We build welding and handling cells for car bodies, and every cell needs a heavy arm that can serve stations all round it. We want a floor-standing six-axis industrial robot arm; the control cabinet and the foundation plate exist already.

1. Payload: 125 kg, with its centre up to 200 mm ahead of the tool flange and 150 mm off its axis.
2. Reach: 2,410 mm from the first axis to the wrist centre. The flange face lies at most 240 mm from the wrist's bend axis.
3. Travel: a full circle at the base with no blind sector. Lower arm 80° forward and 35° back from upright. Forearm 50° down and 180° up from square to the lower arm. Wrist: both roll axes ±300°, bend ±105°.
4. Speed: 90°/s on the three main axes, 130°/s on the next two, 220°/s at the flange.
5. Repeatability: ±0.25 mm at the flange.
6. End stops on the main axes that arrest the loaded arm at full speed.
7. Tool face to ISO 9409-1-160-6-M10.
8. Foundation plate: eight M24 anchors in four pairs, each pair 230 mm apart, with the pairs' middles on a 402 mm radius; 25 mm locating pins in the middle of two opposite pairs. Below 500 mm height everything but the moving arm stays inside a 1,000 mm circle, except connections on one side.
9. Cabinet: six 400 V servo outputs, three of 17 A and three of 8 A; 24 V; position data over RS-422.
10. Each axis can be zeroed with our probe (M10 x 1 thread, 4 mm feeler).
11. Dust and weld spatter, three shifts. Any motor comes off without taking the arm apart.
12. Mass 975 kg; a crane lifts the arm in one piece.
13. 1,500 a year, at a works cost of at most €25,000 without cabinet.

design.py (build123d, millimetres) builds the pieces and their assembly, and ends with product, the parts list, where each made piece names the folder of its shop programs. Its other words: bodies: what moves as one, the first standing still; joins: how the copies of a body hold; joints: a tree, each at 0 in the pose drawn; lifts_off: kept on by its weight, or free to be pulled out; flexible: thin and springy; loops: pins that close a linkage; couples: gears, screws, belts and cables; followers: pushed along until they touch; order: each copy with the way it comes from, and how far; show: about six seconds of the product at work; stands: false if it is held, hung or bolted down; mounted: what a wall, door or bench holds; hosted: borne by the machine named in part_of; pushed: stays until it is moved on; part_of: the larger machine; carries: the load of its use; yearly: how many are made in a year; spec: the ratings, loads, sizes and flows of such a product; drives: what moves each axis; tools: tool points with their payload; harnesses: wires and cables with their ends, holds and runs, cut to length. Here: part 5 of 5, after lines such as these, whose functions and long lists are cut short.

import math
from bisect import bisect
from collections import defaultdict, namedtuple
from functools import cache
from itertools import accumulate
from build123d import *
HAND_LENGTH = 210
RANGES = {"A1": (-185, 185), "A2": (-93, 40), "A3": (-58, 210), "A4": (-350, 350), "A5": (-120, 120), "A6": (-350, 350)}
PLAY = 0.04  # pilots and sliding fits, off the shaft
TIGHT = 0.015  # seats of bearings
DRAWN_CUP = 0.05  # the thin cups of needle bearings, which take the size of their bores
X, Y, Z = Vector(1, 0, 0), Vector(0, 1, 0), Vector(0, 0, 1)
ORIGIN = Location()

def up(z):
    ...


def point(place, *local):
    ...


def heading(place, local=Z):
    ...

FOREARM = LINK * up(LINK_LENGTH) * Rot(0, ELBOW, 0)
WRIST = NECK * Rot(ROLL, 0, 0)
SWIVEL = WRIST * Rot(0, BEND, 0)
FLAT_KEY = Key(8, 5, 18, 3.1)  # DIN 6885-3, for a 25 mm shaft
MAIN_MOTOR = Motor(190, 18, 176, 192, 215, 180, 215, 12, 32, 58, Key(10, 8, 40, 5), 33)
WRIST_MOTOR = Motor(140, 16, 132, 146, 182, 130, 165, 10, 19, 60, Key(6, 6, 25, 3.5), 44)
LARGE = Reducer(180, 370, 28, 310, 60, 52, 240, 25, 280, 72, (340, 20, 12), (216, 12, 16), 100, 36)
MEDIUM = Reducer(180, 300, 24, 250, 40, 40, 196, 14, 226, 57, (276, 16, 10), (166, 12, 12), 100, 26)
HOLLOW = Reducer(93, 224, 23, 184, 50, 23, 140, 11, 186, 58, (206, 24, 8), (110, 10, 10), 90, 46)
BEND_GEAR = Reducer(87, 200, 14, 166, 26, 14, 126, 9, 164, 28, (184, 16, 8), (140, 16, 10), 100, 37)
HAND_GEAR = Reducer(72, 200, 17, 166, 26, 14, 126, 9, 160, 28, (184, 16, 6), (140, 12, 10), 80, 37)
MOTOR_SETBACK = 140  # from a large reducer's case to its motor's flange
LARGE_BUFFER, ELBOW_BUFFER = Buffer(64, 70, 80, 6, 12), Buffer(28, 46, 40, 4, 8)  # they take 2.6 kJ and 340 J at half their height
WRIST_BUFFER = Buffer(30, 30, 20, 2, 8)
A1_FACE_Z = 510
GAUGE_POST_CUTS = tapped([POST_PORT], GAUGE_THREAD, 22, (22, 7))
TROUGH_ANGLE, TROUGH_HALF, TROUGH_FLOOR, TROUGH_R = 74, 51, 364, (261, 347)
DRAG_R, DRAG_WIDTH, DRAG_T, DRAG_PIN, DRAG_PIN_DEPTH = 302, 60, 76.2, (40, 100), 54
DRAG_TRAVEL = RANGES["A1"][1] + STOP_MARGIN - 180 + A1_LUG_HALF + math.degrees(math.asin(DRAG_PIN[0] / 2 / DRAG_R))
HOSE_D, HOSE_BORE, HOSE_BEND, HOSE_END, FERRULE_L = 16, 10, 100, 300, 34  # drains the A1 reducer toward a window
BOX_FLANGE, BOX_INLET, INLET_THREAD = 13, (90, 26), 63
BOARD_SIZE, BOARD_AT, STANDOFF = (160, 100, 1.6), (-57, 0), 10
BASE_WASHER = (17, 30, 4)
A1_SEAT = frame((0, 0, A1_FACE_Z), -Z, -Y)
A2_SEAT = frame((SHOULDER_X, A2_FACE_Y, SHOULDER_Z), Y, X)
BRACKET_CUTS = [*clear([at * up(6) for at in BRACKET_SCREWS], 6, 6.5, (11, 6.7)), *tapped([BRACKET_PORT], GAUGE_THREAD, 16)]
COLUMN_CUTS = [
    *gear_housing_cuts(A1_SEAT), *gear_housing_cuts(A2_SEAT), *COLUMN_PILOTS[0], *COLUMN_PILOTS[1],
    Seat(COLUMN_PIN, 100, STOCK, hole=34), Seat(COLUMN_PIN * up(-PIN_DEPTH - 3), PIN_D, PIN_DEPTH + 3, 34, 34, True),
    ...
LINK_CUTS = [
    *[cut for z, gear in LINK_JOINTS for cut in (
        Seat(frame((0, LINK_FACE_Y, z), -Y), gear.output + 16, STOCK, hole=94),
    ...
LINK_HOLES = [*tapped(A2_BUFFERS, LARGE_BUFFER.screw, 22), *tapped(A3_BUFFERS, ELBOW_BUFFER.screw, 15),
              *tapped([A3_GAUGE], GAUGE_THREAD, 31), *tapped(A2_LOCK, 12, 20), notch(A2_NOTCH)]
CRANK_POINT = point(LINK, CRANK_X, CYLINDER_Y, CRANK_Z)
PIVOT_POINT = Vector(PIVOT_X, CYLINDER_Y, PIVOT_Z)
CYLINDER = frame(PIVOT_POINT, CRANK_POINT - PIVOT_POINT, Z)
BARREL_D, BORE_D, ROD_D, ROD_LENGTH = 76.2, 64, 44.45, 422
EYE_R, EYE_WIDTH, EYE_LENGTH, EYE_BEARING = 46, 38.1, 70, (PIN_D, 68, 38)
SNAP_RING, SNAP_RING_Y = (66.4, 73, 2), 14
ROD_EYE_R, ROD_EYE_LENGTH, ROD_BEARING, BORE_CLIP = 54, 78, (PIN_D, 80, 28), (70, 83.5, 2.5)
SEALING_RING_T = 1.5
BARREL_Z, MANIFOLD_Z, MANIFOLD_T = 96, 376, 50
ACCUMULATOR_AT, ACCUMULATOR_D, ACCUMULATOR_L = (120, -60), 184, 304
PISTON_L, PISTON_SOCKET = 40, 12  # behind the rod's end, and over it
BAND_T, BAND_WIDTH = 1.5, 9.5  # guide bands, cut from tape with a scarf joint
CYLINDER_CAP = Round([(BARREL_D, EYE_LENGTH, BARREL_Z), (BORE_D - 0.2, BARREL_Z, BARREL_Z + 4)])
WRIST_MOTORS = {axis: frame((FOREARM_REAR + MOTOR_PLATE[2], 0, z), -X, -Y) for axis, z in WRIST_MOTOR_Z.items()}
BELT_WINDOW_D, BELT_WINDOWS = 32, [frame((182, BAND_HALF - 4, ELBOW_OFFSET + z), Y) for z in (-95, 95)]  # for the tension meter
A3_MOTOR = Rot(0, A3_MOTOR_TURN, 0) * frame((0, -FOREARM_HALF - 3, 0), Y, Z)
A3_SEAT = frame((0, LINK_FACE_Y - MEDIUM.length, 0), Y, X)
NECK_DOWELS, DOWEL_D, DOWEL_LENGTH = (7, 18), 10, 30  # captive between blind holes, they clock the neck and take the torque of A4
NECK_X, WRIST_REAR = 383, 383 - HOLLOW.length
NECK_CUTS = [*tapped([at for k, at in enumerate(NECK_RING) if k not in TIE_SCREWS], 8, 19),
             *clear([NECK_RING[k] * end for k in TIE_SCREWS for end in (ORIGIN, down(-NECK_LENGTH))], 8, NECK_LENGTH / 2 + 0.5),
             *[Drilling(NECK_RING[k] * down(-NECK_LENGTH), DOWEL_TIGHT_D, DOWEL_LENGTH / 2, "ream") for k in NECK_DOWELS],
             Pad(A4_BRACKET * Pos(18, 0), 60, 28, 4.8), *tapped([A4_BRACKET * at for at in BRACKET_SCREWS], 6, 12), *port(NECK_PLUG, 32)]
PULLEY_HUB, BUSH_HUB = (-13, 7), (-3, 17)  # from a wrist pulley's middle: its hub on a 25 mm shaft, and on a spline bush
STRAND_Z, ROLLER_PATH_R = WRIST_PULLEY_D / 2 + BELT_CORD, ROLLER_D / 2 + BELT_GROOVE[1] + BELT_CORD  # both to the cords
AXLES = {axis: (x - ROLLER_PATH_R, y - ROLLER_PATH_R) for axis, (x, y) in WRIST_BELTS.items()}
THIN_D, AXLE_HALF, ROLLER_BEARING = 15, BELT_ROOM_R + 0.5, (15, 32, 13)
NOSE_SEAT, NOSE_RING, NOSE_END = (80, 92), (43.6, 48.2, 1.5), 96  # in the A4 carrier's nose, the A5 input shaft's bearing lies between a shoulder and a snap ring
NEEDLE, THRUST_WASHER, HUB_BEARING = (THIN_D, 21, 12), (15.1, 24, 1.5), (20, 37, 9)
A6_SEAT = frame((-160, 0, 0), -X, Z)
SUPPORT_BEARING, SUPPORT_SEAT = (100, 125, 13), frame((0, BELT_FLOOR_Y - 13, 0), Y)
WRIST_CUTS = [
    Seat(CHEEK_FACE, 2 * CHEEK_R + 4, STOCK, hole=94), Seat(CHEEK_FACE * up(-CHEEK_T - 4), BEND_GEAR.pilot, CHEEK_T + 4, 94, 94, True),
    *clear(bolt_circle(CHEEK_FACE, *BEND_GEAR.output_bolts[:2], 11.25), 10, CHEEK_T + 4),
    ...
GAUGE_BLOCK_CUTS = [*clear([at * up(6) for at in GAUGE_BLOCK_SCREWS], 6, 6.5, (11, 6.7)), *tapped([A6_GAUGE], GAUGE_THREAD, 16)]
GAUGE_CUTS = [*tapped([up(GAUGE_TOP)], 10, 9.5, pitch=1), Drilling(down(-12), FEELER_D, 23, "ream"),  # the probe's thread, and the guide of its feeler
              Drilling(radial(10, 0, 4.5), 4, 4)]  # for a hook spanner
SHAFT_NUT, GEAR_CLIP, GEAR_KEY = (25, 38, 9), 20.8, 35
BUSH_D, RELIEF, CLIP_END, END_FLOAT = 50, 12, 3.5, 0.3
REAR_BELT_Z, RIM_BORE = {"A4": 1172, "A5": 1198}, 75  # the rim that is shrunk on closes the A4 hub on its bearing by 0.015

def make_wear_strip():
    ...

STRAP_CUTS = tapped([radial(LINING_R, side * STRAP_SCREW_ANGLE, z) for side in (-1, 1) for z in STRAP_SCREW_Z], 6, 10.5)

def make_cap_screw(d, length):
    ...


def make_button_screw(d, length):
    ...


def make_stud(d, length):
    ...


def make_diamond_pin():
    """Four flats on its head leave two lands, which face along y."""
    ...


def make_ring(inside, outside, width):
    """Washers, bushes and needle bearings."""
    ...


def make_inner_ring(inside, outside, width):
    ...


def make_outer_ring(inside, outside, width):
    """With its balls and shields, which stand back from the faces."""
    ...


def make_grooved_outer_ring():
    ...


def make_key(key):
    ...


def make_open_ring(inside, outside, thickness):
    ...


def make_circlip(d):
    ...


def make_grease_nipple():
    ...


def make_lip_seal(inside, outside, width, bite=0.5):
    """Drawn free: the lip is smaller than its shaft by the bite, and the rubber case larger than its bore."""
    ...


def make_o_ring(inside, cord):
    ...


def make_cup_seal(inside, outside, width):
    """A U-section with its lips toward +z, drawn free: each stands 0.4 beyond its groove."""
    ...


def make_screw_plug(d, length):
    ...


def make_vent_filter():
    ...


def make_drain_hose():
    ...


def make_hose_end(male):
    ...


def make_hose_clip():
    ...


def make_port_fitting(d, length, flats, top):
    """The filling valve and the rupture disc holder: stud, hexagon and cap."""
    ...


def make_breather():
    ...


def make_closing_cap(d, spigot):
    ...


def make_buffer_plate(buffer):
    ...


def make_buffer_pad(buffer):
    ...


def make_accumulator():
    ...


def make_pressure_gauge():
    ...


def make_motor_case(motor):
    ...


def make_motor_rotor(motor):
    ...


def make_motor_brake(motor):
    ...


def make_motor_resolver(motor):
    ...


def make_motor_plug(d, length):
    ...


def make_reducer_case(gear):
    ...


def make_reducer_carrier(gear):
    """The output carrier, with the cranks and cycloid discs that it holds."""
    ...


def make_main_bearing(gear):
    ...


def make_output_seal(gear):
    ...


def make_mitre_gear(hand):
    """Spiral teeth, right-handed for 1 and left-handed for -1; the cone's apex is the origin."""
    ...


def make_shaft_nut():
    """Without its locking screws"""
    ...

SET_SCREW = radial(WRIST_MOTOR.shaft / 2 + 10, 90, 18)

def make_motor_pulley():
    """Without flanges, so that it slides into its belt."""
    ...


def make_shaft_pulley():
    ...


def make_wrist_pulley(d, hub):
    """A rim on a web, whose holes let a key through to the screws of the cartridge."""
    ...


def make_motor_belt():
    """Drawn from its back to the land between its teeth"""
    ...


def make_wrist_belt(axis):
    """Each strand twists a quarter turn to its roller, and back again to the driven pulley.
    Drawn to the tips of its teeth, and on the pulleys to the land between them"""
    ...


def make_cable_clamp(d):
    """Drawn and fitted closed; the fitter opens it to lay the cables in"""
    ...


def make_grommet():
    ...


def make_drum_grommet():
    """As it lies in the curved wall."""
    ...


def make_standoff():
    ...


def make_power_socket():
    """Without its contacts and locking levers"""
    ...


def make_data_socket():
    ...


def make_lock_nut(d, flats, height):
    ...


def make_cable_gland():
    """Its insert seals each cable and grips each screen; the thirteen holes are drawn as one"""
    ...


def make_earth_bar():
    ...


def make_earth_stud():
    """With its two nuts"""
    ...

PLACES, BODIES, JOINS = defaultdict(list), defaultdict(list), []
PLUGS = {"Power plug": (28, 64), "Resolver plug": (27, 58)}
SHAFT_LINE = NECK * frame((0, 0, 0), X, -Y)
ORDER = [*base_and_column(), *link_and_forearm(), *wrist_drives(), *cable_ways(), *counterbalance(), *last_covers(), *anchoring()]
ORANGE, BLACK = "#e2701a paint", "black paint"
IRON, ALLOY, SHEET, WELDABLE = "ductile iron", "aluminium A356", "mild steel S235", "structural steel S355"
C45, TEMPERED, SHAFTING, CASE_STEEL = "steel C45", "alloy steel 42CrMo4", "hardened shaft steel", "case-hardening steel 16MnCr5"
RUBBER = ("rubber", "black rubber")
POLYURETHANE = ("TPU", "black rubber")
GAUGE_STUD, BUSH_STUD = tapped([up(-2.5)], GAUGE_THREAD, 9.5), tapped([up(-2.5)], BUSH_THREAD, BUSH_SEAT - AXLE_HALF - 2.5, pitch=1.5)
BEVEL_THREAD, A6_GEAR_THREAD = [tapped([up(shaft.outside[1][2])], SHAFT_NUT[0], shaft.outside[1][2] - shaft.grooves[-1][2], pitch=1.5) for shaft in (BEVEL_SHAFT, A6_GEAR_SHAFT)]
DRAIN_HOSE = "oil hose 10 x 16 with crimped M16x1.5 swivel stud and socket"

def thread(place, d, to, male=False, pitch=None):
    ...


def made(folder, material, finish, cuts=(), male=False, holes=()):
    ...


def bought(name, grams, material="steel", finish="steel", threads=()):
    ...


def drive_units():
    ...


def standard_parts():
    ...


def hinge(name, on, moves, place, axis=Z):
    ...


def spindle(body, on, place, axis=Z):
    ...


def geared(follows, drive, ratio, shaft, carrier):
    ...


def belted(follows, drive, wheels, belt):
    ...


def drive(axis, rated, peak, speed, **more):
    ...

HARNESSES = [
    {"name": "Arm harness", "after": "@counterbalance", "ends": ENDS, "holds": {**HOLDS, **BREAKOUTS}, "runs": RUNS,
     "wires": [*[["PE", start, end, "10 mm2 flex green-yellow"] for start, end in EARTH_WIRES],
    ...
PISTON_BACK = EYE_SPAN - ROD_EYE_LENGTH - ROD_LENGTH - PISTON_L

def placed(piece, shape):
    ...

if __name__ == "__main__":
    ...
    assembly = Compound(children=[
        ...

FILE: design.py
        *placed("Mitre gear", make_mitre_gear(1)),  # Mitre gear
        *placed("Mitre pinion", make_mitre_gear(-1)),  # Mitre pinion
        *placed("Shaft nut", make_shaft_nut()),  # Shaft nut
        *placed("Motor pulley", make_motor_pulley()),  # Motor pulley
        *placed("Shaft pulley", make_shaft_pulley()),  # Shaft pulley
        *placed("Wrist pulley", make_wrist_pulley(25, PULLEY_HUB)),  # Wrist pulley
        *placed("Bush pulley", make_wrist_pulley(BUSH_D, BUSH_HUB)),  # Bush pulley
        *placed("Motor belt", make_motor_belt()),  # Motor belt
        *placed("A5 wrist belt", make_wrist_belt("A5")),  # A5 wrist belt
        *placed("A6 wrist belt", make_wrist_belt("A6")),  # A6 wrist belt
        *placed("Needle bearing 15", make_ring(THIN_D + PLAY, NEEDLE[1] + DRAWN_CUP, NEEDLE[2])),  # Needle bearing 15
        *placed("Thrust washer", make_ring(*THRUST_WASHER)),  # Thrust washer
        *placed("Keeper washer", make_ring(6.4, 18, 1.6)),  # Keeper washer
        *placed("Plate washer", make_ring(8.4, 16, 1.6)),  # Plate washer
        *placed("Base washer", make_ring(*BASE_WASHER)),  # Base washer
        *placed("Wear strip", make_wear_strip()),  # Wear strip
        *placed("Dowel", make_stud(DOWEL_D + TIGHT, DOWEL_LENGTH)),  # Dowel
        *placed("Diamond pin", make_diamond_pin()),  # Diamond pin
        *placed("Drag pin", make_stud(DRAG_PIN[0] + TIGHT, DRAG_PIN[1])),  # Drag pin
        *placed("Needle bearing 30", make_ring(30 + PLAY, 37 + DRAWN_CUP, 16)),  # Needle bearing 30
        *placed("Eye bearing outer ring", make_grooved_outer_ring()),  # Eye bearing outer ring
        *placed("Eye bearing inner ring", make_inner_ring(*EYE_BEARING)),  # Eye bearing inner ring
        *placed("Rod bearing outer ring", make_outer_ring(*ROD_BEARING)),  # Rod bearing outer ring
        *placed("Rod bearing inner ring", make_inner_ring(*ROD_BEARING)),  # Rod bearing inner ring
        *placed("Snap ring", make_open_ring(*SNAP_RING)),  # Snap ring
        *placed("Bore circlip", make_open_ring(*BORE_CLIP)),  # Bore circlip
        *placed("Bore snap ring", make_open_ring(*NOSE_RING)),  # Bore snap ring
        *placed("Grease nipple", make_grease_nipple()),  # Grease nipple
        *placed("Input seal 45", make_lip_seal(45, 62, 8)),  # Input seal 45
        *placed("Input seal 25", make_lip_seal(25, 40, 7)),  # Input seal 25
        *placed("Cartridge seal", make_lip_seal(25, 42, 7)),  # Cartridge seal
        *placed("Cross shaft seal", make_lip_seal(THIN_D, 21, 4, 0.3)),  # Cross shaft seal
        *placed("Bonded seal", make_ring(10.1, 16, SEALING_RING_T)),  # Bonded seal
        *placed("Sealing ring 12", make_ring(12.2, 16, SEALING_RING_T)),  # Sealing ring 12
        *placed("Sealing ring 20", make_ring(20.2, 26, SEALING_RING_T)),  # Sealing ring 20
        *placed("Rod seal", make_cup_seal(ROD_D, 54, 7)),  # Rod seal
        *placed("Rod wiper", make_cup_seal(ROD_D, 52.5, 4.8)),  # Rod wiper
        *placed("Piston seal", make_cup_seal(54, BORE_D, 7)),  # Piston seal
        *placed("Piston guide band", make_ring(BORE_D - 2 * BAND_T, BORE_D - PLAY, BAND_WIDTH)),  # Piston guide band
        *placed("Rod guide band", make_ring(ROD_D + PLAY, ROD_D + 2 * BAND_T, BAND_WIDTH)),  # Rod guide band
        *placed("Vent filter", make_vent_filter()),  # Vent filter
        *placed("Oil plug", make_screw_plug(16, 12)),  # Oil plug
        *placed("Gauge plug", make_screw_plug(10, 8)),  # Gauge plug
        *placed("Base gauge plug", make_screw_plug(10, 8)),  # Base gauge plug
        *placed("Drain hose", make_drain_hose()),  # Drain hose
        *placed("Drain hose stud", make_hose_end(True)),  # Drain hose stud
        *placed("Drain hose socket", make_hose_end(False)),  # Drain hose socket
        *placed("Hose clip", make_hose_clip()),  # Hose clip
        *placed("Filling valve", make_port_fitting(16, 10, 22, 36)),  # Filling valve
        *placed("Rupture disc", make_port_fitting(12, 11, 17, 18)),  # Rupture disc
        *placed("Breather", make_breather()),  # Breather
        *placed("Forearm cap", make_closing_cap(94, 84)),  # Forearm cap
        *placed("Wrist cap", make_closing_cap(74, 66)),  # Wrist cap
        *placed("Window cap", make_closing_cap(40, BELT_WINDOW_D)),  # Window cap
        *placed("Large buffer plate", make_buffer_plate(LARGE_BUFFER)),  # Large buffer plate
        *placed("Large buffer pad", make_buffer_pad(LARGE_BUFFER)),  # Large buffer pad
        *placed("Elbow buffer plate", make_buffer_plate(ELBOW_BUFFER)),  # Elbow buffer plate
        *placed("Elbow buffer pad", make_buffer_pad(ELBOW_BUFFER)),  # Elbow buffer pad
        *placed("Wrist buffer plate", make_buffer_plate(WRIST_BUFFER)),  # Wrist buffer plate
        *placed("Wrist buffer pad", make_buffer_pad(WRIST_BUFFER)),  # Wrist buffer pad
        *placed("Accumulator", make_accumulator()),  # Accumulator
        *placed("Pressure gauge", make_pressure_gauge()),  # Pressure gauge
        *placed("Power plug", make_motor_plug(*PLUGS["Power plug"])),  # Power plug
        *placed("Resolver plug", make_motor_plug(*PLUGS["Resolver plug"])),  # Resolver plug
        *placed("Power socket", make_power_socket()),  # Power socket
        *placed("Data socket", make_data_socket()),  # Data socket
        *placed("Socket nut", make_lock_nut(20, 24, 4)),  # Socket nut
        *placed("Cable gland", make_cable_gland()),  # Cable gland
        *placed("Gland nut", make_lock_nut(INLET_THREAD, 70, 6)),  # Gland nut
        *placed("Earth bar", make_earth_bar()),  # Earth bar
        *placed("Earth stud", make_earth_stud()),  # Earth stud
        *placed("Standoff", make_standoff()),  # Standoff
        *placed("Drum grommet", make_drum_grommet()),  # Drum grommet
        *placed("Grommet", make_grommet()),  # Grommet
        *placed("Main motor stator", make_motor_case(MAIN_MOTOR)),  # Main motor stator
        *placed("Main motor rotor", make_motor_rotor(MAIN_MOTOR)),  # Main motor rotor
        *placed("Main motor brake", make_motor_brake(MAIN_MOTOR)),  # Main motor brake
        *placed("Main motor resolver", make_motor_resolver(MAIN_MOTOR)),  # Main motor resolver
        *placed("Wrist motor stator", make_motor_case(WRIST_MOTOR)),  # Wrist motor stator
        *placed("Wrist motor rotor", make_motor_rotor(WRIST_MOTOR)),  # Wrist motor rotor
        *placed("Wrist motor brake", make_motor_brake(WRIST_MOTOR)),  # Wrist motor brake
        *placed("Wrist motor resolver", make_motor_resolver(WRIST_MOTOR)),  # Wrist motor resolver
        *placed("Large reducer case", make_reducer_case(LARGE)),  # Large reducer case
        *placed("Large reducer carrier", make_reducer_carrier(LARGE)),  # Large reducer carrier
        *placed("Large reducer main bearing", make_main_bearing(LARGE)),  # Large reducer main bearing
        *placed("Large reducer seal", make_output_seal(LARGE)),  # Large reducer seal
        *placed("A3 reducer case", make_reducer_case(MEDIUM)),  # A3 reducer case
        *placed("A3 reducer carrier", make_reducer_carrier(MEDIUM)),  # A3 reducer carrier
        *placed("A3 reducer main bearing", make_main_bearing(MEDIUM)),  # A3 reducer main bearing
        *placed("A3 reducer seal", make_output_seal(MEDIUM)),  # A3 reducer seal
        *placed("A4 reducer case", make_reducer_case(HOLLOW)),  # A4 reducer case
        *placed("A4 reducer carrier", make_reducer_carrier(HOLLOW)),  # A4 reducer carrier
        *placed("A4 reducer main bearing", make_main_bearing(HOLLOW)),  # A4 reducer main bearing
        *placed("A4 reducer seal", make_output_seal(HOLLOW)),  # A4 reducer seal
        *placed("A4 reducer shaft seal", make_lip_seal(45, 62, 8)),  # A4 reducer shaft seal
        *placed("A5 reducer case", make_reducer_case(BEND_GEAR)),  # A5 reducer case
        *placed("A5 reducer carrier", make_reducer_carrier(BEND_GEAR)),  # A5 reducer carrier
        *placed("A5 reducer main bearing", make_main_bearing(BEND_GEAR)),  # A5 reducer main bearing
        *placed("A5 reducer seal", make_output_seal(BEND_GEAR)),  # A5 reducer seal
        *placed("A6 reducer case", make_reducer_case(HAND_GEAR)),  # A6 reducer case
        *placed("A6 reducer carrier", make_reducer_carrier(HAND_GEAR)),  # A6 reducer carrier
        *placed("A6 reducer main bearing", make_main_bearing(HAND_GEAR)),  # A6 reducer main bearing
        *placed("A6 reducer seal", make_output_seal(HAND_GEAR)),  # A6 reducer seal
        *placed("Bearing 6005 outer ring", make_outer_ring(25, 47, 12)),  # Bearing 6005 outer ring
        *placed("Bearing 6005 inner ring", make_inner_ring(25, 47, 12)),  # Bearing 6005 inner ring
        *placed("Bearing 7005 outer ring", make_outer_ring(25, 47, 12)),  # Bearing 7005 outer ring
        *placed("Bearing 7005 inner ring", make_inner_ring(25, 47, 12)),  # Bearing 7005 inner ring
        *placed("Hub bearing outer ring", make_outer_ring(*HUB_BEARING)),  # Hub bearing outer ring
        *placed("Hub bearing inner ring", make_inner_ring(*HUB_BEARING)),  # Hub bearing inner ring
        *placed("Roller bearing outer ring", make_outer_ring(*ROLLER_BEARING)),  # Roller bearing outer ring
        *placed("Roller bearing inner ring", make_inner_ring(*ROLLER_BEARING)),  # Roller bearing inner ring
        *placed("Support bearing outer ring", make_outer_ring(*SUPPORT_BEARING)),  # Support bearing outer ring
        *placed("Support bearing inner ring", make_inner_ring(*SUPPORT_BEARING)),  # Support bearing inner ring
        *placed("Tube bearing 60 outer ring", make_outer_ring(60, 78, 10)),  # Tube bearing 60 outer ring
        *placed("Tube bearing 60 inner ring", make_inner_ring(60, 78, 10)),  # Tube bearing 60 inner ring
        *placed("Tube bearing 40 outer ring", make_outer_ring(40, 62, 12)),  # Tube bearing 40 outer ring
        *placed("Tube bearing 40 inner ring", make_inner_ring(40, 62, 12)),  # Tube bearing 40 inner ring
        *placed("Button screw M6x8", make_button_screw(6, 8)),  # Button screw M6x8
        *placed("Button screw M6x12", make_button_screw(6, 12)),  # Button screw M6x12
        *placed("Button screw M6x16", make_button_screw(6, 16)),  # Button screw M6x16
        *placed("Cable clamp 16", make_cable_clamp(16)),  # Cable clamp 16
        *placed("Cable clamp 20", make_cable_clamp(20)),  # Cable clamp 20
        *placed("Cable clamp 30", make_cable_clamp(30)),  # Cable clamp 30
        *placed("Cable clamp 38", make_cable_clamp(38)),  # Cable clamp 38
        *placed("Circlip 15", make_circlip(15)),  # Circlip 15
        *placed("Circlip 25", make_circlip(25)),  # Circlip 25
        *placed("Circlip 40", make_circlip(40)),  # Circlip 40
        *placed("Key 8x5x18", make_key(FLAT_KEY)),  # Key 8x5x18
        *placed("Key 6x6x25", make_key(WRIST_MOTOR.key)),  # Key 6x6x25
        *placed("Key 10x8x40", make_key(MAIN_MOTOR.key)),  # Key 10x8x40
        *placed("O-ring 63x2", make_o_ring(63, 2)),  # O-ring 63x2
        *placed("O-ring 63x3", make_o_ring(63, 3)),  # O-ring 63x3
        *placed("O-ring 92x3", make_o_ring(92, 3)),  # O-ring 92x3
        *placed("O-ring 161x3", make_o_ring(161, 3)),  # O-ring 161x3
        *placed("O-ring 179x3", make_o_ring(179, 3)),  # O-ring 179x3
        *placed("O-ring 245x3", make_o_ring(245, 3)),  # O-ring 245x3
        *placed("O-ring 305x3", make_o_ring(305, 3)),  # O-ring 305x3
        *placed("Painted button screw M6x16", make_button_screw(6, 16)),  # Painted button screw M6x16
        *placed("Painted screw M6x12", make_cap_screw(6, 12)),  # Painted screw M6x12
        *placed("Painted screw M6x16", make_cap_screw(6, 16)),  # Painted screw M6x16
        *placed("Painted screw M8x30", make_cap_screw(8, 30)),  # Painted screw M8x30
        *placed("Painted screw M8x35", make_cap_screw(8, 35)),  # Painted screw M8x35
        *placed("Painted screw M8x180", make_cap_screw(8, 180)),  # Painted screw M8x180
        *placed("Painted screw M10x45", make_cap_screw(10, 45)),  # Painted screw M10x45
        *placed("Screw M3x6", make_cap_screw(3, 6)),  # Screw M3x6
        *placed("Screw M4x10", make_cap_screw(4, 10)),  # Screw M4x10
        *placed("Screw M5x20", make_cap_screw(5, 20)),  # Screw M5x20
        *placed("Screw M6x25", make_cap_screw(6, 25)),  # Screw M6x25
        *placed("Screw M6x30", make_cap_screw(6, 30)),  # Screw M6x30
        *placed("Screw M8x16", make_cap_screw(8, 16)),  # Screw M8x16
        *placed("Screw M8x20", make_cap_screw(8, 20)),  # Screw M8x20
        *placed("Screw M8x25", make_cap_screw(8, 25)),  # Screw M8x25
        *placed("Screw M8x30", make_cap_screw(8, 30)),  # Screw M8x30
        *placed("Screw M8x55", make_cap_screw(8, 55)),  # Screw M8x55
        *placed("Screw M8x130", make_cap_screw(8, 130)),  # Screw M8x130
        *placed("Screw M10x20", make_cap_screw(10, 20)),  # Screw M10x20
        *placed("Screw M10x25", make_cap_screw(10, 25)),  # Screw M10x25
        *placed("Screw M10x30", make_cap_screw(10, 30)),  # Screw M10x30
        *placed("Screw M10x45", make_cap_screw(10, 45)),  # Screw M10x45
        *placed("Screw M10x100", make_cap_screw(10, 100)),  # Screw M10x100
        *placed("Screw M12x25", make_cap_screw(12, 25)),  # Screw M12x25
        *placed("Screw M12x35", make_cap_screw(12, 35)),  # Screw M12x35
        *placed("Screw M12x45", make_cap_screw(12, 45)),  # Screw M12x45
        *placed("Screw M12x50", make_cap_screw(12, 50)),  # Screw M12x50
        *placed("Screw M16x55", make_cap_screw(16, 55)),  # Screw M16x55
        *placed("Screw M16x60", make_cap_screw(16, 60)),  # Screw M16x60
        *placed("Screw M16x65", make_cap_screw(16, 65)),  # Screw M16x65
        *placed("Screw M16x280", make_cap_screw(16, 280)),  # Screw M16x280
    ])

product = {
    "name": "Six-axis industrial robot, 125 kg",
    "yearly": 1500,
    "pieces": {
        "Base frame": made("base_frame", IRON, ORANGE),
        "Drag block": made("drag_block", WELDABLE, "blackened steel"),
        "Front drum half": made("front_drum_half", SHEET, BLACK),
        "Rear drum half": made("rear_drum_half", SHEET, BLACK),
        "Drum strap": made("drum_strap", SHEET, BLACK, STRAP_CUTS),
        "Connector box": made("connector_box", ALLOY, BLACK),
        "Box lid": made("box_lid", "aluminium 5052-H32", BLACK),
        "Lid gasket": made("lid_gasket", "rubber NBR", "black rubber"),
        "Resolver board": made("resolver_board", "FR4", "green plastic"),
        "Column": made("column", IRON, ORANGE, COLUMN_CUTS),
        "Disc half": made("disc_half", "aluminium 5052-H32", ORANGE),
        "Link arm": made("link_arm", IRON, ORANGE, [*LINK_CUTS, *LINK_HOLES]),
        "Shoulder cover": made("shoulder_cover", SHEET, ORANGE),
        "Hand hole cover": made("hand_hole_cover", SHEET, ORANGE),
        "Elbow cover": made("elbow_cover", SHEET, ORANGE),
        "Cylinder barrel": made("cylinder_barrel", WELDABLE, BLACK),
        "Cylinder cap": made("cylinder_cap", WELDABLE, BLACK),
        "Manifold": made("manifold", WELDABLE, BLACK),
        "Gland": made("gland", "cast iron", "blackened steel"),
        "Piston": made("piston", C45, "steel"),
        "Piston rod": made("piston_rod", SHAFTING, "chrome"),
        "Cylinder eye": made("cylinder_eye", WELDABLE, BLACK),
        "Pivot pin": made("pivot_pin", TEMPERED, "blackened steel"),
        "Pivot washer": made("pivot_washer", C45, "blackened steel"),
        "Accumulator guard": made("accumulator_guard", SHEET, BLACK),
        "Forearm": made("forearm", ALLOY, ORANGE),
        "Motor plate": made("motor_plate", WELDABLE, "blackened steel"),
        "A4 drive tube": made("a4_drive_tube", WELDABLE, "steel"),
        "A4 spline sleeve": made("a4_spline_sleeve", TEMPERED, "steel"),
        "A4 shaft hub": made("a4_shaft_hub", WELDABLE, "steel"),
        "A5 drive tube": made("a5_drive_tube", WELDABLE, "steel"),
        "A5 spline sleeve": made("a5_spline_sleeve", TEMPERED, "steel"),
        "A5 shaft hub": made("a5_shaft_hub", WELDABLE, "steel"),
        "A6 drive tube": made("a6_drive_tube", WELDABLE, "steel"),
        "A6 spline sleeve": made("a6_spline_sleeve", TEMPERED, "steel"),
        "A6 shaft hub": made("a6_shaft_hub", WELDABLE, "steel"),
        "Wrist neck": made("wrist_neck", IRON, ORANGE, NECK_CUTS),
        "Wrist body": made("wrist_body", ALLOY, ORANGE, WRIST_CUTS),
        "Belt cover": made("belt_cover", ALLOY, ORANGE),
        "Belt cover gasket": made("belt_cover_gasket", "rubber NBR", "green rubber"),
        "Swivel housing": made("swivel_housing", ALLOY, ORANGE),
        "Round cover": made("round_cover", ALLOY, ORANGE),
        "Bearing cartridge": made("bearing_cartridge", C45, "steel"),
        "Tool flange": made("tool_flange", TEMPERED, "blackened steel"),
        "Gauge cartridge": made("gauge_cartridge", "free-cutting steel 11SMnPb30", ORANGE, GAUGE_STUD, True, GAUGE_CUTS),
        "Base gauge cartridge": made("gauge_cartridge", "free-cutting steel 11SMnPb30", BLACK, GAUGE_STUD, True, GAUGE_CUTS),
        "Gauge post": made("gauge_post", "free-cutting steel 11SMnPb30", BLACK, GAUGE_POST_CUTS),
        "Gauge block": made("gauge_block", "aluminium 6061-T6", ORANGE, GAUGE_BLOCK_CUTS),
        "Gauge bracket": made("gauge_bracket", "aluminium 6061-T6", ORANGE, BRACKET_CUTS),
        "Bevel shaft": made("bevel_shaft", TEMPERED, "steel", BEVEL_THREAD, True),
        "Cross shaft": made("cross_shaft", CASE_STEEL, "ground steel"),
        "A5 input shaft": made("a5_input_shaft", CASE_STEEL, "steel"),
        "A6 input shaft": made("a6_input_shaft", CASE_STEEL, "ground steel"),
        "Roller axle": made("roller_axle", SHAFTING, "ground steel"),
        "Axle bush": made("axle_bush", C45, ORANGE, BUSH_STUD, True),
        "Deflection roller": made("deflection_roller", C45, "steel"),
        "Spline bush": made("spline_bush", TEMPERED, "steel"),
        "A6 gear shaft": made("a6_gear_shaft", TEMPERED, "steel", A6_GEAR_THREAD, True),
        "Pulley spacer": made("pulley_spacer", C45, "steel"),
        "Cartridge shim": made("cartridge_shim", "steel DC01", "steel"),
        "Rod eye": made("rod_eye", WELDABLE, BLACK),
        "Crank pin": made("crank_pin", TEMPERED, "blackened steel"),
        "Anchor bolt": {**bought("hexagon anchor bolt M24, grade 10.9", 290, "steel", "zinc steel", [thread(up(-12), 24, -30, True)]), "hosted": True},
        "Anchor washer": {"bought": "ISO7089 M24", "finish": "zinc steel"},
        "Set screw M6x10": {"bought": "ISO4026 M6x10"},
        "Stud M20x45": {"bought": "ROD M20x45"},
        "Mitre gear": bought("spiral mitre gear, right hand, module 2.5, 24 teeth, 35 degrees, bore 25 with keyway, case-hardened and ground", 260),
        "Mitre pinion": bought("spiral mitre gear, left hand, module 2.5, 24 teeth, 35 degrees, bore 25 with keyway, case-hardened and ground", 260),
        "Shaft nut": bought("lock nut KMK 5, M25x1.5, with its own locking device", 30, threads=[thread(up(SHAFT_NUT[2]), SHAFT_NUT[0], -SHAFT_NUT[2], pitch=1.5)]),
        "Motor pulley": bought("timing pulley AT5, 48 teeth, 22 wide, bore 19 with keyway", 310, "aluminium", "aluminium", [thread(SET_SCREW, 6, -10)]),
        "Shaft pulley": bought("flanged timing pulley AT5, 60 teeth, 22 wide, bore 75 H6", 460),
        "Wrist pulley": bought("flanged timing pulley AT5, 72 teeth, 14 wide, webbed, bore 25 with keyway", 540),
        "Bush pulley": bought("flanged timing pulley AT5, 72 teeth, 14 wide, webbed, bore 50 H6 with keyway", 520),
        "Motor belt": {**bought("timing belt AT5, steel cords, 20 wide, endless, 590 long", 40, *RUBBER), "flexible": True},
        "A5 wrist belt": {**bought("timing belt AT5, high-flex steel cords, 12 wide, endless, 1230 long", 50, *RUBBER), "flexible": True},
        "A6 wrist belt": {**bought("timing belt AT5, high-flex steel cords, 12 wide, endless, 1100 long", 45, *RUBBER), "flexible": True},
        "Needle bearing 15": bought("drawn cup needle bearing HK1512, 15 x 21 x 12, greased", 11),
        "Thrust washer": bought("thrust washer 15.1 x 24 x 1.5, bronze, PTFE lined", 3, "bronze", "bronze"),
        "Keeper washer": bought("large washer ISO7093 M6, 18 x 1.6", 3, finish="zinc steel"),
        "Plate washer": {"bought": "ISO7089 M8", "finish": "blackened steel"},
        "Base washer": bought("hardened washer EN 14399-6 M16, 17 x 30 x 4", 15, finish="blackened steel"),
        "Snap ring": {**bought("snap ring WRE 68, 66.4 x 73 x 2", 10, "spring steel", "blackened steel"), "flexible": True},
        "Bore circlip": {**bought("bore circlip DIN 472, 80 x 2.5", 22, "spring steel", "blackened steel"), "flexible": True},
        "Bore snap ring": {**bought("bore snap ring SB 47, 43.6 x 48.2 x 1.5", 4, "spring steel", "blackened steel"), "flexible": True},
        "Grease nipple": bought("grease nipple DIN 71412 A M6", 3, finish="zinc steel", threads=[thread(ORIGIN, 6, -5.5, True)]),
        "Drag pin": bought("parallel pin 40 m6 x 100, ISO 2338, tempered steel", 985),
        "Dowel": bought("hardened dowel pin 10 m6 x 30, ISO 8734", 18),
        "Diamond pin": bought("hardened diamond dowel pin, ground: shank 10 m6 x 15, head 10 g6 x 15 with 3 mm lands", 16),
        "Needle bearing 30": bought("drawn cup needle bearing HK3016-2RS, 30 x 37 x 16", 31),
        "Input seal 45": bought("rotary shaft seal 45 x 62 x 8, type A, fkm", 24, *RUBBER),
        "Input seal 25": bought("rotary shaft seal 25 x 40 x 7, type A, fkm", 12, *RUBBER),
        "Cartridge seal": bought("rotary shaft seal 25 x 42 x 7, type A, fkm", 13, *RUBBER),
        "Cross shaft seal": bought("rotary shaft seal 15 x 21 x 4, type A, fkm", 2, *RUBBER),
        "Bonded seal": bought("bonded seal M10, 16 x 1.5, steel with NBR lip", 1),
        "Sealing ring 12": bought("flat sealing ring DIN 7603 12 x 16 x 1.5", 1, "copper", "copper"),
        "Sealing ring 20": bought("flat sealing ring DIN 7603 20 x 26 x 1.5", 3, "copper", "copper"),
        "Rod seal": bought("hydraulic rod seal, polyurethane U-cup 44.45 x 54 x 7, 400 bar", 5, *POLYURETHANE),
        "Rod wiper": bought("rod wiper seal, polyurethane, 44.45 x 52.5 x 4.8", 3, *POLYURETHANE),
        "Piston seal": bought("hydraulic piston seal, polyurethane U-cup 54 x 64 x 7, 400 bar", 6, *POLYURETHANE),
        "Piston guide band": {**bought("guide band 9.5 x 1.5 for a 64 mm bore, bronze-filled PTFE", 9, "PTFE", "bronze"), "flexible": True},
        "Rod guide band": {**bought("guide band 9.5 x 1.5 for a 44.45 mm rod, bronze-filled PTFE", 7, "PTFE", "bronze"), "flexible": True},
        "Vent filter": bought("sintered bronze breather filter M5", 2, "brass", "brass", [thread(ORIGIN, 5, -5, True)]),
        "Gauge plug": bought("screw plug M10x1", 7, threads=[thread(ORIGIN, 10, -8, True, 1)], finish=ORANGE),
        "Base gauge plug": bought("screw plug M10x1", 7, threads=[thread(ORIGIN, 10, -8, True, 1)], finish=BLACK),
        "Drain hose": bought(DRAIN_HOSE, 110, "rubber NBR", "black rubber"),
        "Drain hose stud": bought(DRAIN_HOSE, 85, finish="zinc steel", threads=[thread(up(FERRULE_L), 16, 12, True, 1.5)]),
        "Drain hose socket": bought(DRAIN_HOSE, 65, finish="zinc steel", threads=[thread(up(FERRULE_L), 16, -15, pitch=1.5)]),
        "Hose clip": bought("half saddle clip 16 mm, DIN 72571", 9, finish="zinc steel"),
        "Oil plug": bought("magnetic screw plug DIN908 M16x1.5 with seal", 22, threads=[thread(ORIGIN, 16, -12, True, 1.5)], finish=ORANGE),
        "Filling valve": bought("filling coupling with check valve, cap and captive seal, M16x1.5, 400 bar", 80, threads=[thread(ORIGIN, 16, -10, True, 1.5)]),
        "Rupture disc": bought("rupture disc in a screw-in holder, 230 bar, M12x1.5", 35, threads=[thread(ORIGIN, 12, -11, True, 1.5)]),
        "Breather": bought("oil expansion pot with breather, banjo bolt M16x1.5", 70, "PA6", "black plastic", [thread(ORIGIN, 16, -10, True, 1.5)]),
        "Forearm cap": bought("ribbed closing cap for an 84 mm bore", 30, "rubber NBR", "#2c3640 plastic"),
        "Wrist cap": bought("ribbed closing cap for a 66 mm bore", 20, "rubber NBR", "#2c3640 plastic"),
        "Window cap": bought("ribbed closing cap for a 32 mm bore", 7, "rubber NBR", "#2c3640 plastic"),
        "Accumulator": bought("diaphragm accumulator 5 l, 250 bar, nitrogen precharge 115 bar", 11000, "steel", BLACK,
                              [thread(ORIGIN, 20, -10, True, 1.5), thread(up(ACCUMULATOR_L), 8, -14)]),
        "Pressure gauge": bought("pressure gauge 50 mm, 250 bar, back entry M12x1.5", 110, threads=[thread(ORIGIN, 12, -10, True, 1.5)]),
        "Power plug": bought("M23 power plug, 6 pins, 630 V 28 A", 130, "zinc", "nickel", [thread(up(11), 23, -11, pitch=1)]),
        "Resolver plug": bought("M23 signal plug, 12 pins, 160 V 7 A", 100, "zinc", "nickel", [thread(up(11), 23, -11, pitch=1)]),
        "Power socket": bought("heavy-duty socket, size 24B bulkhead housing, frame with leading earth contact, six modules of 3 x 40 A and 4 x 10 A, 690 V", 420, "aluminium", "grey paint"),
        "Data socket": bought("M23 signal socket, 12 pins, single-hole mount M20x1.5", 60, "zinc", "nickel", [thread(ORIGIN, 20, -14, True, 1.5)]),
        "Socket nut": bought("lock nut M20x1.5", 7, "brass", "nickel", [thread(up(4), 20, -4, pitch=1.5)]),
        "Cable gland": bought("split EMC cable gland M63x1.5, IP66, insert for 13 cables, with screen springs", 380, "brass", "nickel", [thread(ORIGIN, INLET_THREAD, 16, True, 1.5)]),
        "Gland nut": bought("EMC lock nut M63x1.5 with cutting teeth", 55, "brass", "nickel", [thread(up(6), INLET_THREAD, -6, pitch=1.5)]),
        "Earth bar": bought("earth bar 10 x 10 x 96 with eight screw terminals for 10 mm2", 70, "brass", "brass"),
        "Earth stud": bought("earth stud M8 with serrated collar and two nuts", 30, "brass", "nickel", [thread(ORIGIN, 8, -12, True)]),
        "Standoff": bought("hexagon standoff M3x10, male and female", 2, "brass", "nickel", [thread(ORIGIN, 3, -6, True), thread(up(STANDOFF), 3, -7)]),
        "Drum grommet": bought("rubber grommet for an 84 mm hole in 1.5 mm sheet", 18, *RUBBER),
        "Wear strip": bought("self-adhesive wear strip 200 x 4, PA6, 900 long", 820, "PA6", "black plastic"),
        "Grommet": bought("rubber grommet for a 100 mm hole in 2 mm sheet", 35, *RUBBER),
        **drive_units(), **standard_parts(),
    },
    "bodies": dict(BODIES),
    "joins": JOINS,
    # A1 (through its dragged stop), A2, A3 and A5 meet buffers just past their ranges.
    "joints": [
        hinge("A1", "base", "column", up(A1_FACE_Z)), hinge("A2", "column", "link arm", A2_SEAT), hinge("A3", "link arm", "forearm", FOREARM * A3_SEAT),
        hinge("A4", "forearm", "wrist", SHAFT_LINE * up(NECK_X)), hinge("A5", "wrist", "swivel", WRIST, Y), hinge("A6", "swivel", "flange", SWIVEL * A6_SEAT),
        spindle("A1 rotor", "column", A1_SEAT * up(-MOTOR_SETBACK)), spindle("A2 rotor", "column", A2_SEAT * up(-MOTOR_SETBACK)), spindle("A3 rotor", "forearm", FOREARM * A3_MOTOR),
        *[spindle(f"{axis} rotor", "forearm", FOREARM * at, -Z) for axis, at in WRIST_MOTORS.items()],
        *[spindle(f"{axis} shaft", "forearm", SHAFT_LINE * up(z)) for axis, z in REAR_BELT_Z.items()],
        spindle("A5 cross shaft", "wrist", WRIST, Y), spindle("A6 pinion", "swivel", SWIVEL, Y), spindle("A6 gear", "swivel", SWIVEL, -X),
        *[spindle(f"{axis} {level} roller", "wrist", WRIST * Pos(*at, side * STRAND_Z), Z * -side) for axis, at in AXLES.items() for level, side in (("lower", -1), ("upper", 1))],
        {**hinge("dragged stop", "base", "dragged stop", up(TROUGH_FLOOR)), "range": [-DRAG_TRAVEL, DRAG_TRAVEL], "lifts_off": True},
        hinge("cylinder pivot", "column", "cylinder", CYLINDER, Y),
        {"name": "piston stroke", "type": "slide", "on": "cylinder", "moves": "piston", "at": list(PIVOT_POINT), "axis": list(heading(CYLINDER)),
         "range": [CYLINDER_CAP.outside[-1][2] - PISTON_BACK, MANIFOLD_Z + 3 - PISTON_L - PISTON_BACK]},
    ],
    "followers": [{"joint": "dragged stop", "between": ["Drag pin-1", "Column-1"], "pushed": True}],
    "loops": [{"between": ["piston", "link arm"], "at": list(CRANK_POINT), "axis": list(Y)}],

    "couples": [
        geared("A1 rotor", "A1", LARGE.ratio, "Large reducer input gear-1", "Large reducer carrier-1"),
        geared("A2 rotor", "A2", LARGE.ratio, "Large reducer input gear-2", "Large reducer carrier-2"),
        geared("A3 rotor", "A3", -MEDIUM.ratio, "A3 reducer input gear-1", "A3 reducer carrier-1"),
        geared("A4 shaft", "A4", -HOLLOW.ratio, "A4 reducer eccentric shaft-1", "A4 reducer carrier-1"),
        geared("A5 cross shaft", "A5", BEND_GEAR.ratio, "A5 reducer eccentric shaft-1", "A5 reducer case-1"),
        geared("A6 gear", "A6", -HAND_GEAR.ratio, "A6 reducer eccentric shaft-1", "A6 reducer carrier-1"),
        {"follows": "A6 pinion", "drive": "A6 gear", "ratio": -1, "between": ["Mitre pinion-1", "Mitre gear-1"]},
        belted("A4 rotor", "A4 shaft", ["Motor pulley-1", "Shaft pulley-1"], "Motor belt-1"),
        belted("A5 shaft", "A5 cross shaft", ["Wrist pulley-1", "Bush pulley-2"], "A5 wrist belt-1"),
        belted("A5 rotor", "A5 shaft", ["Motor pulley-2", "Shaft pulley-2"], "Motor belt-2"),
        belted("A6 rotor", "A6 pinion", ["Bush pulley-1", "Wrist pulley-2"], "A6 wrist belt-1"),
    ],
    # Motor torque x ratio x efficiency (0.85; 0.78 through the wrist); A3 is limited by its reducer.
    # Arm and payload put up to 6300 N m on A2. The counterbalance, at 140 to 157 bar, gives up to 4500 and leaves the drive 3200 at most.
    "drives": [drive("A1", 4100, 9500, 100), drive("A2", 4100, 9500, 100), drive("A3", 3100, 7800, 100), drive("A4", 1000, 2000, 155),
               drive("A5", 930, 1900, 165, **{"with": "A4"}), drive("A6", 615, 1250, 250, **{"with": "A5"})],
    "tools": [{"on": "Tool flange-1", "at": list(point(SWIVEL, -HAND_LENGTH, 0, 0)), "payload_kg": 125}],
    "order": ORDER,
    "harnesses": HARNESSES,
    "show": [{"move": {"A2": -60, "A3": 10, "A4": 14, "A5": 5}, "seconds": 1.4},
             {"move": {"A1": 60, "A2": -15, "A3": 25, "A5": 70, "A6": 120}, "seconds": 1.3},
             {"move": {"A1": 120, "A2": -55, "A3": 30, "A4": 110, "A5": 130, "A6": 240}, "seconds": 1.5},
             {"move": {axis: 0 for axis in RANGES}, "seconds": 2}],
    "stands": False,
    "mounted": ["Base frame-1"],
    "part_of": "robot cell with its foundation plate and control cabinet",
    "carries": [{"on": ["Tool flange-1"], "newtons": 1230}],
    "spec": {"grams": 975000, "mates": [["Tool flange-1", "PCD 160"]], "loads": [{"in": "Cylinder barrel-1", "bar": 160}]},
}
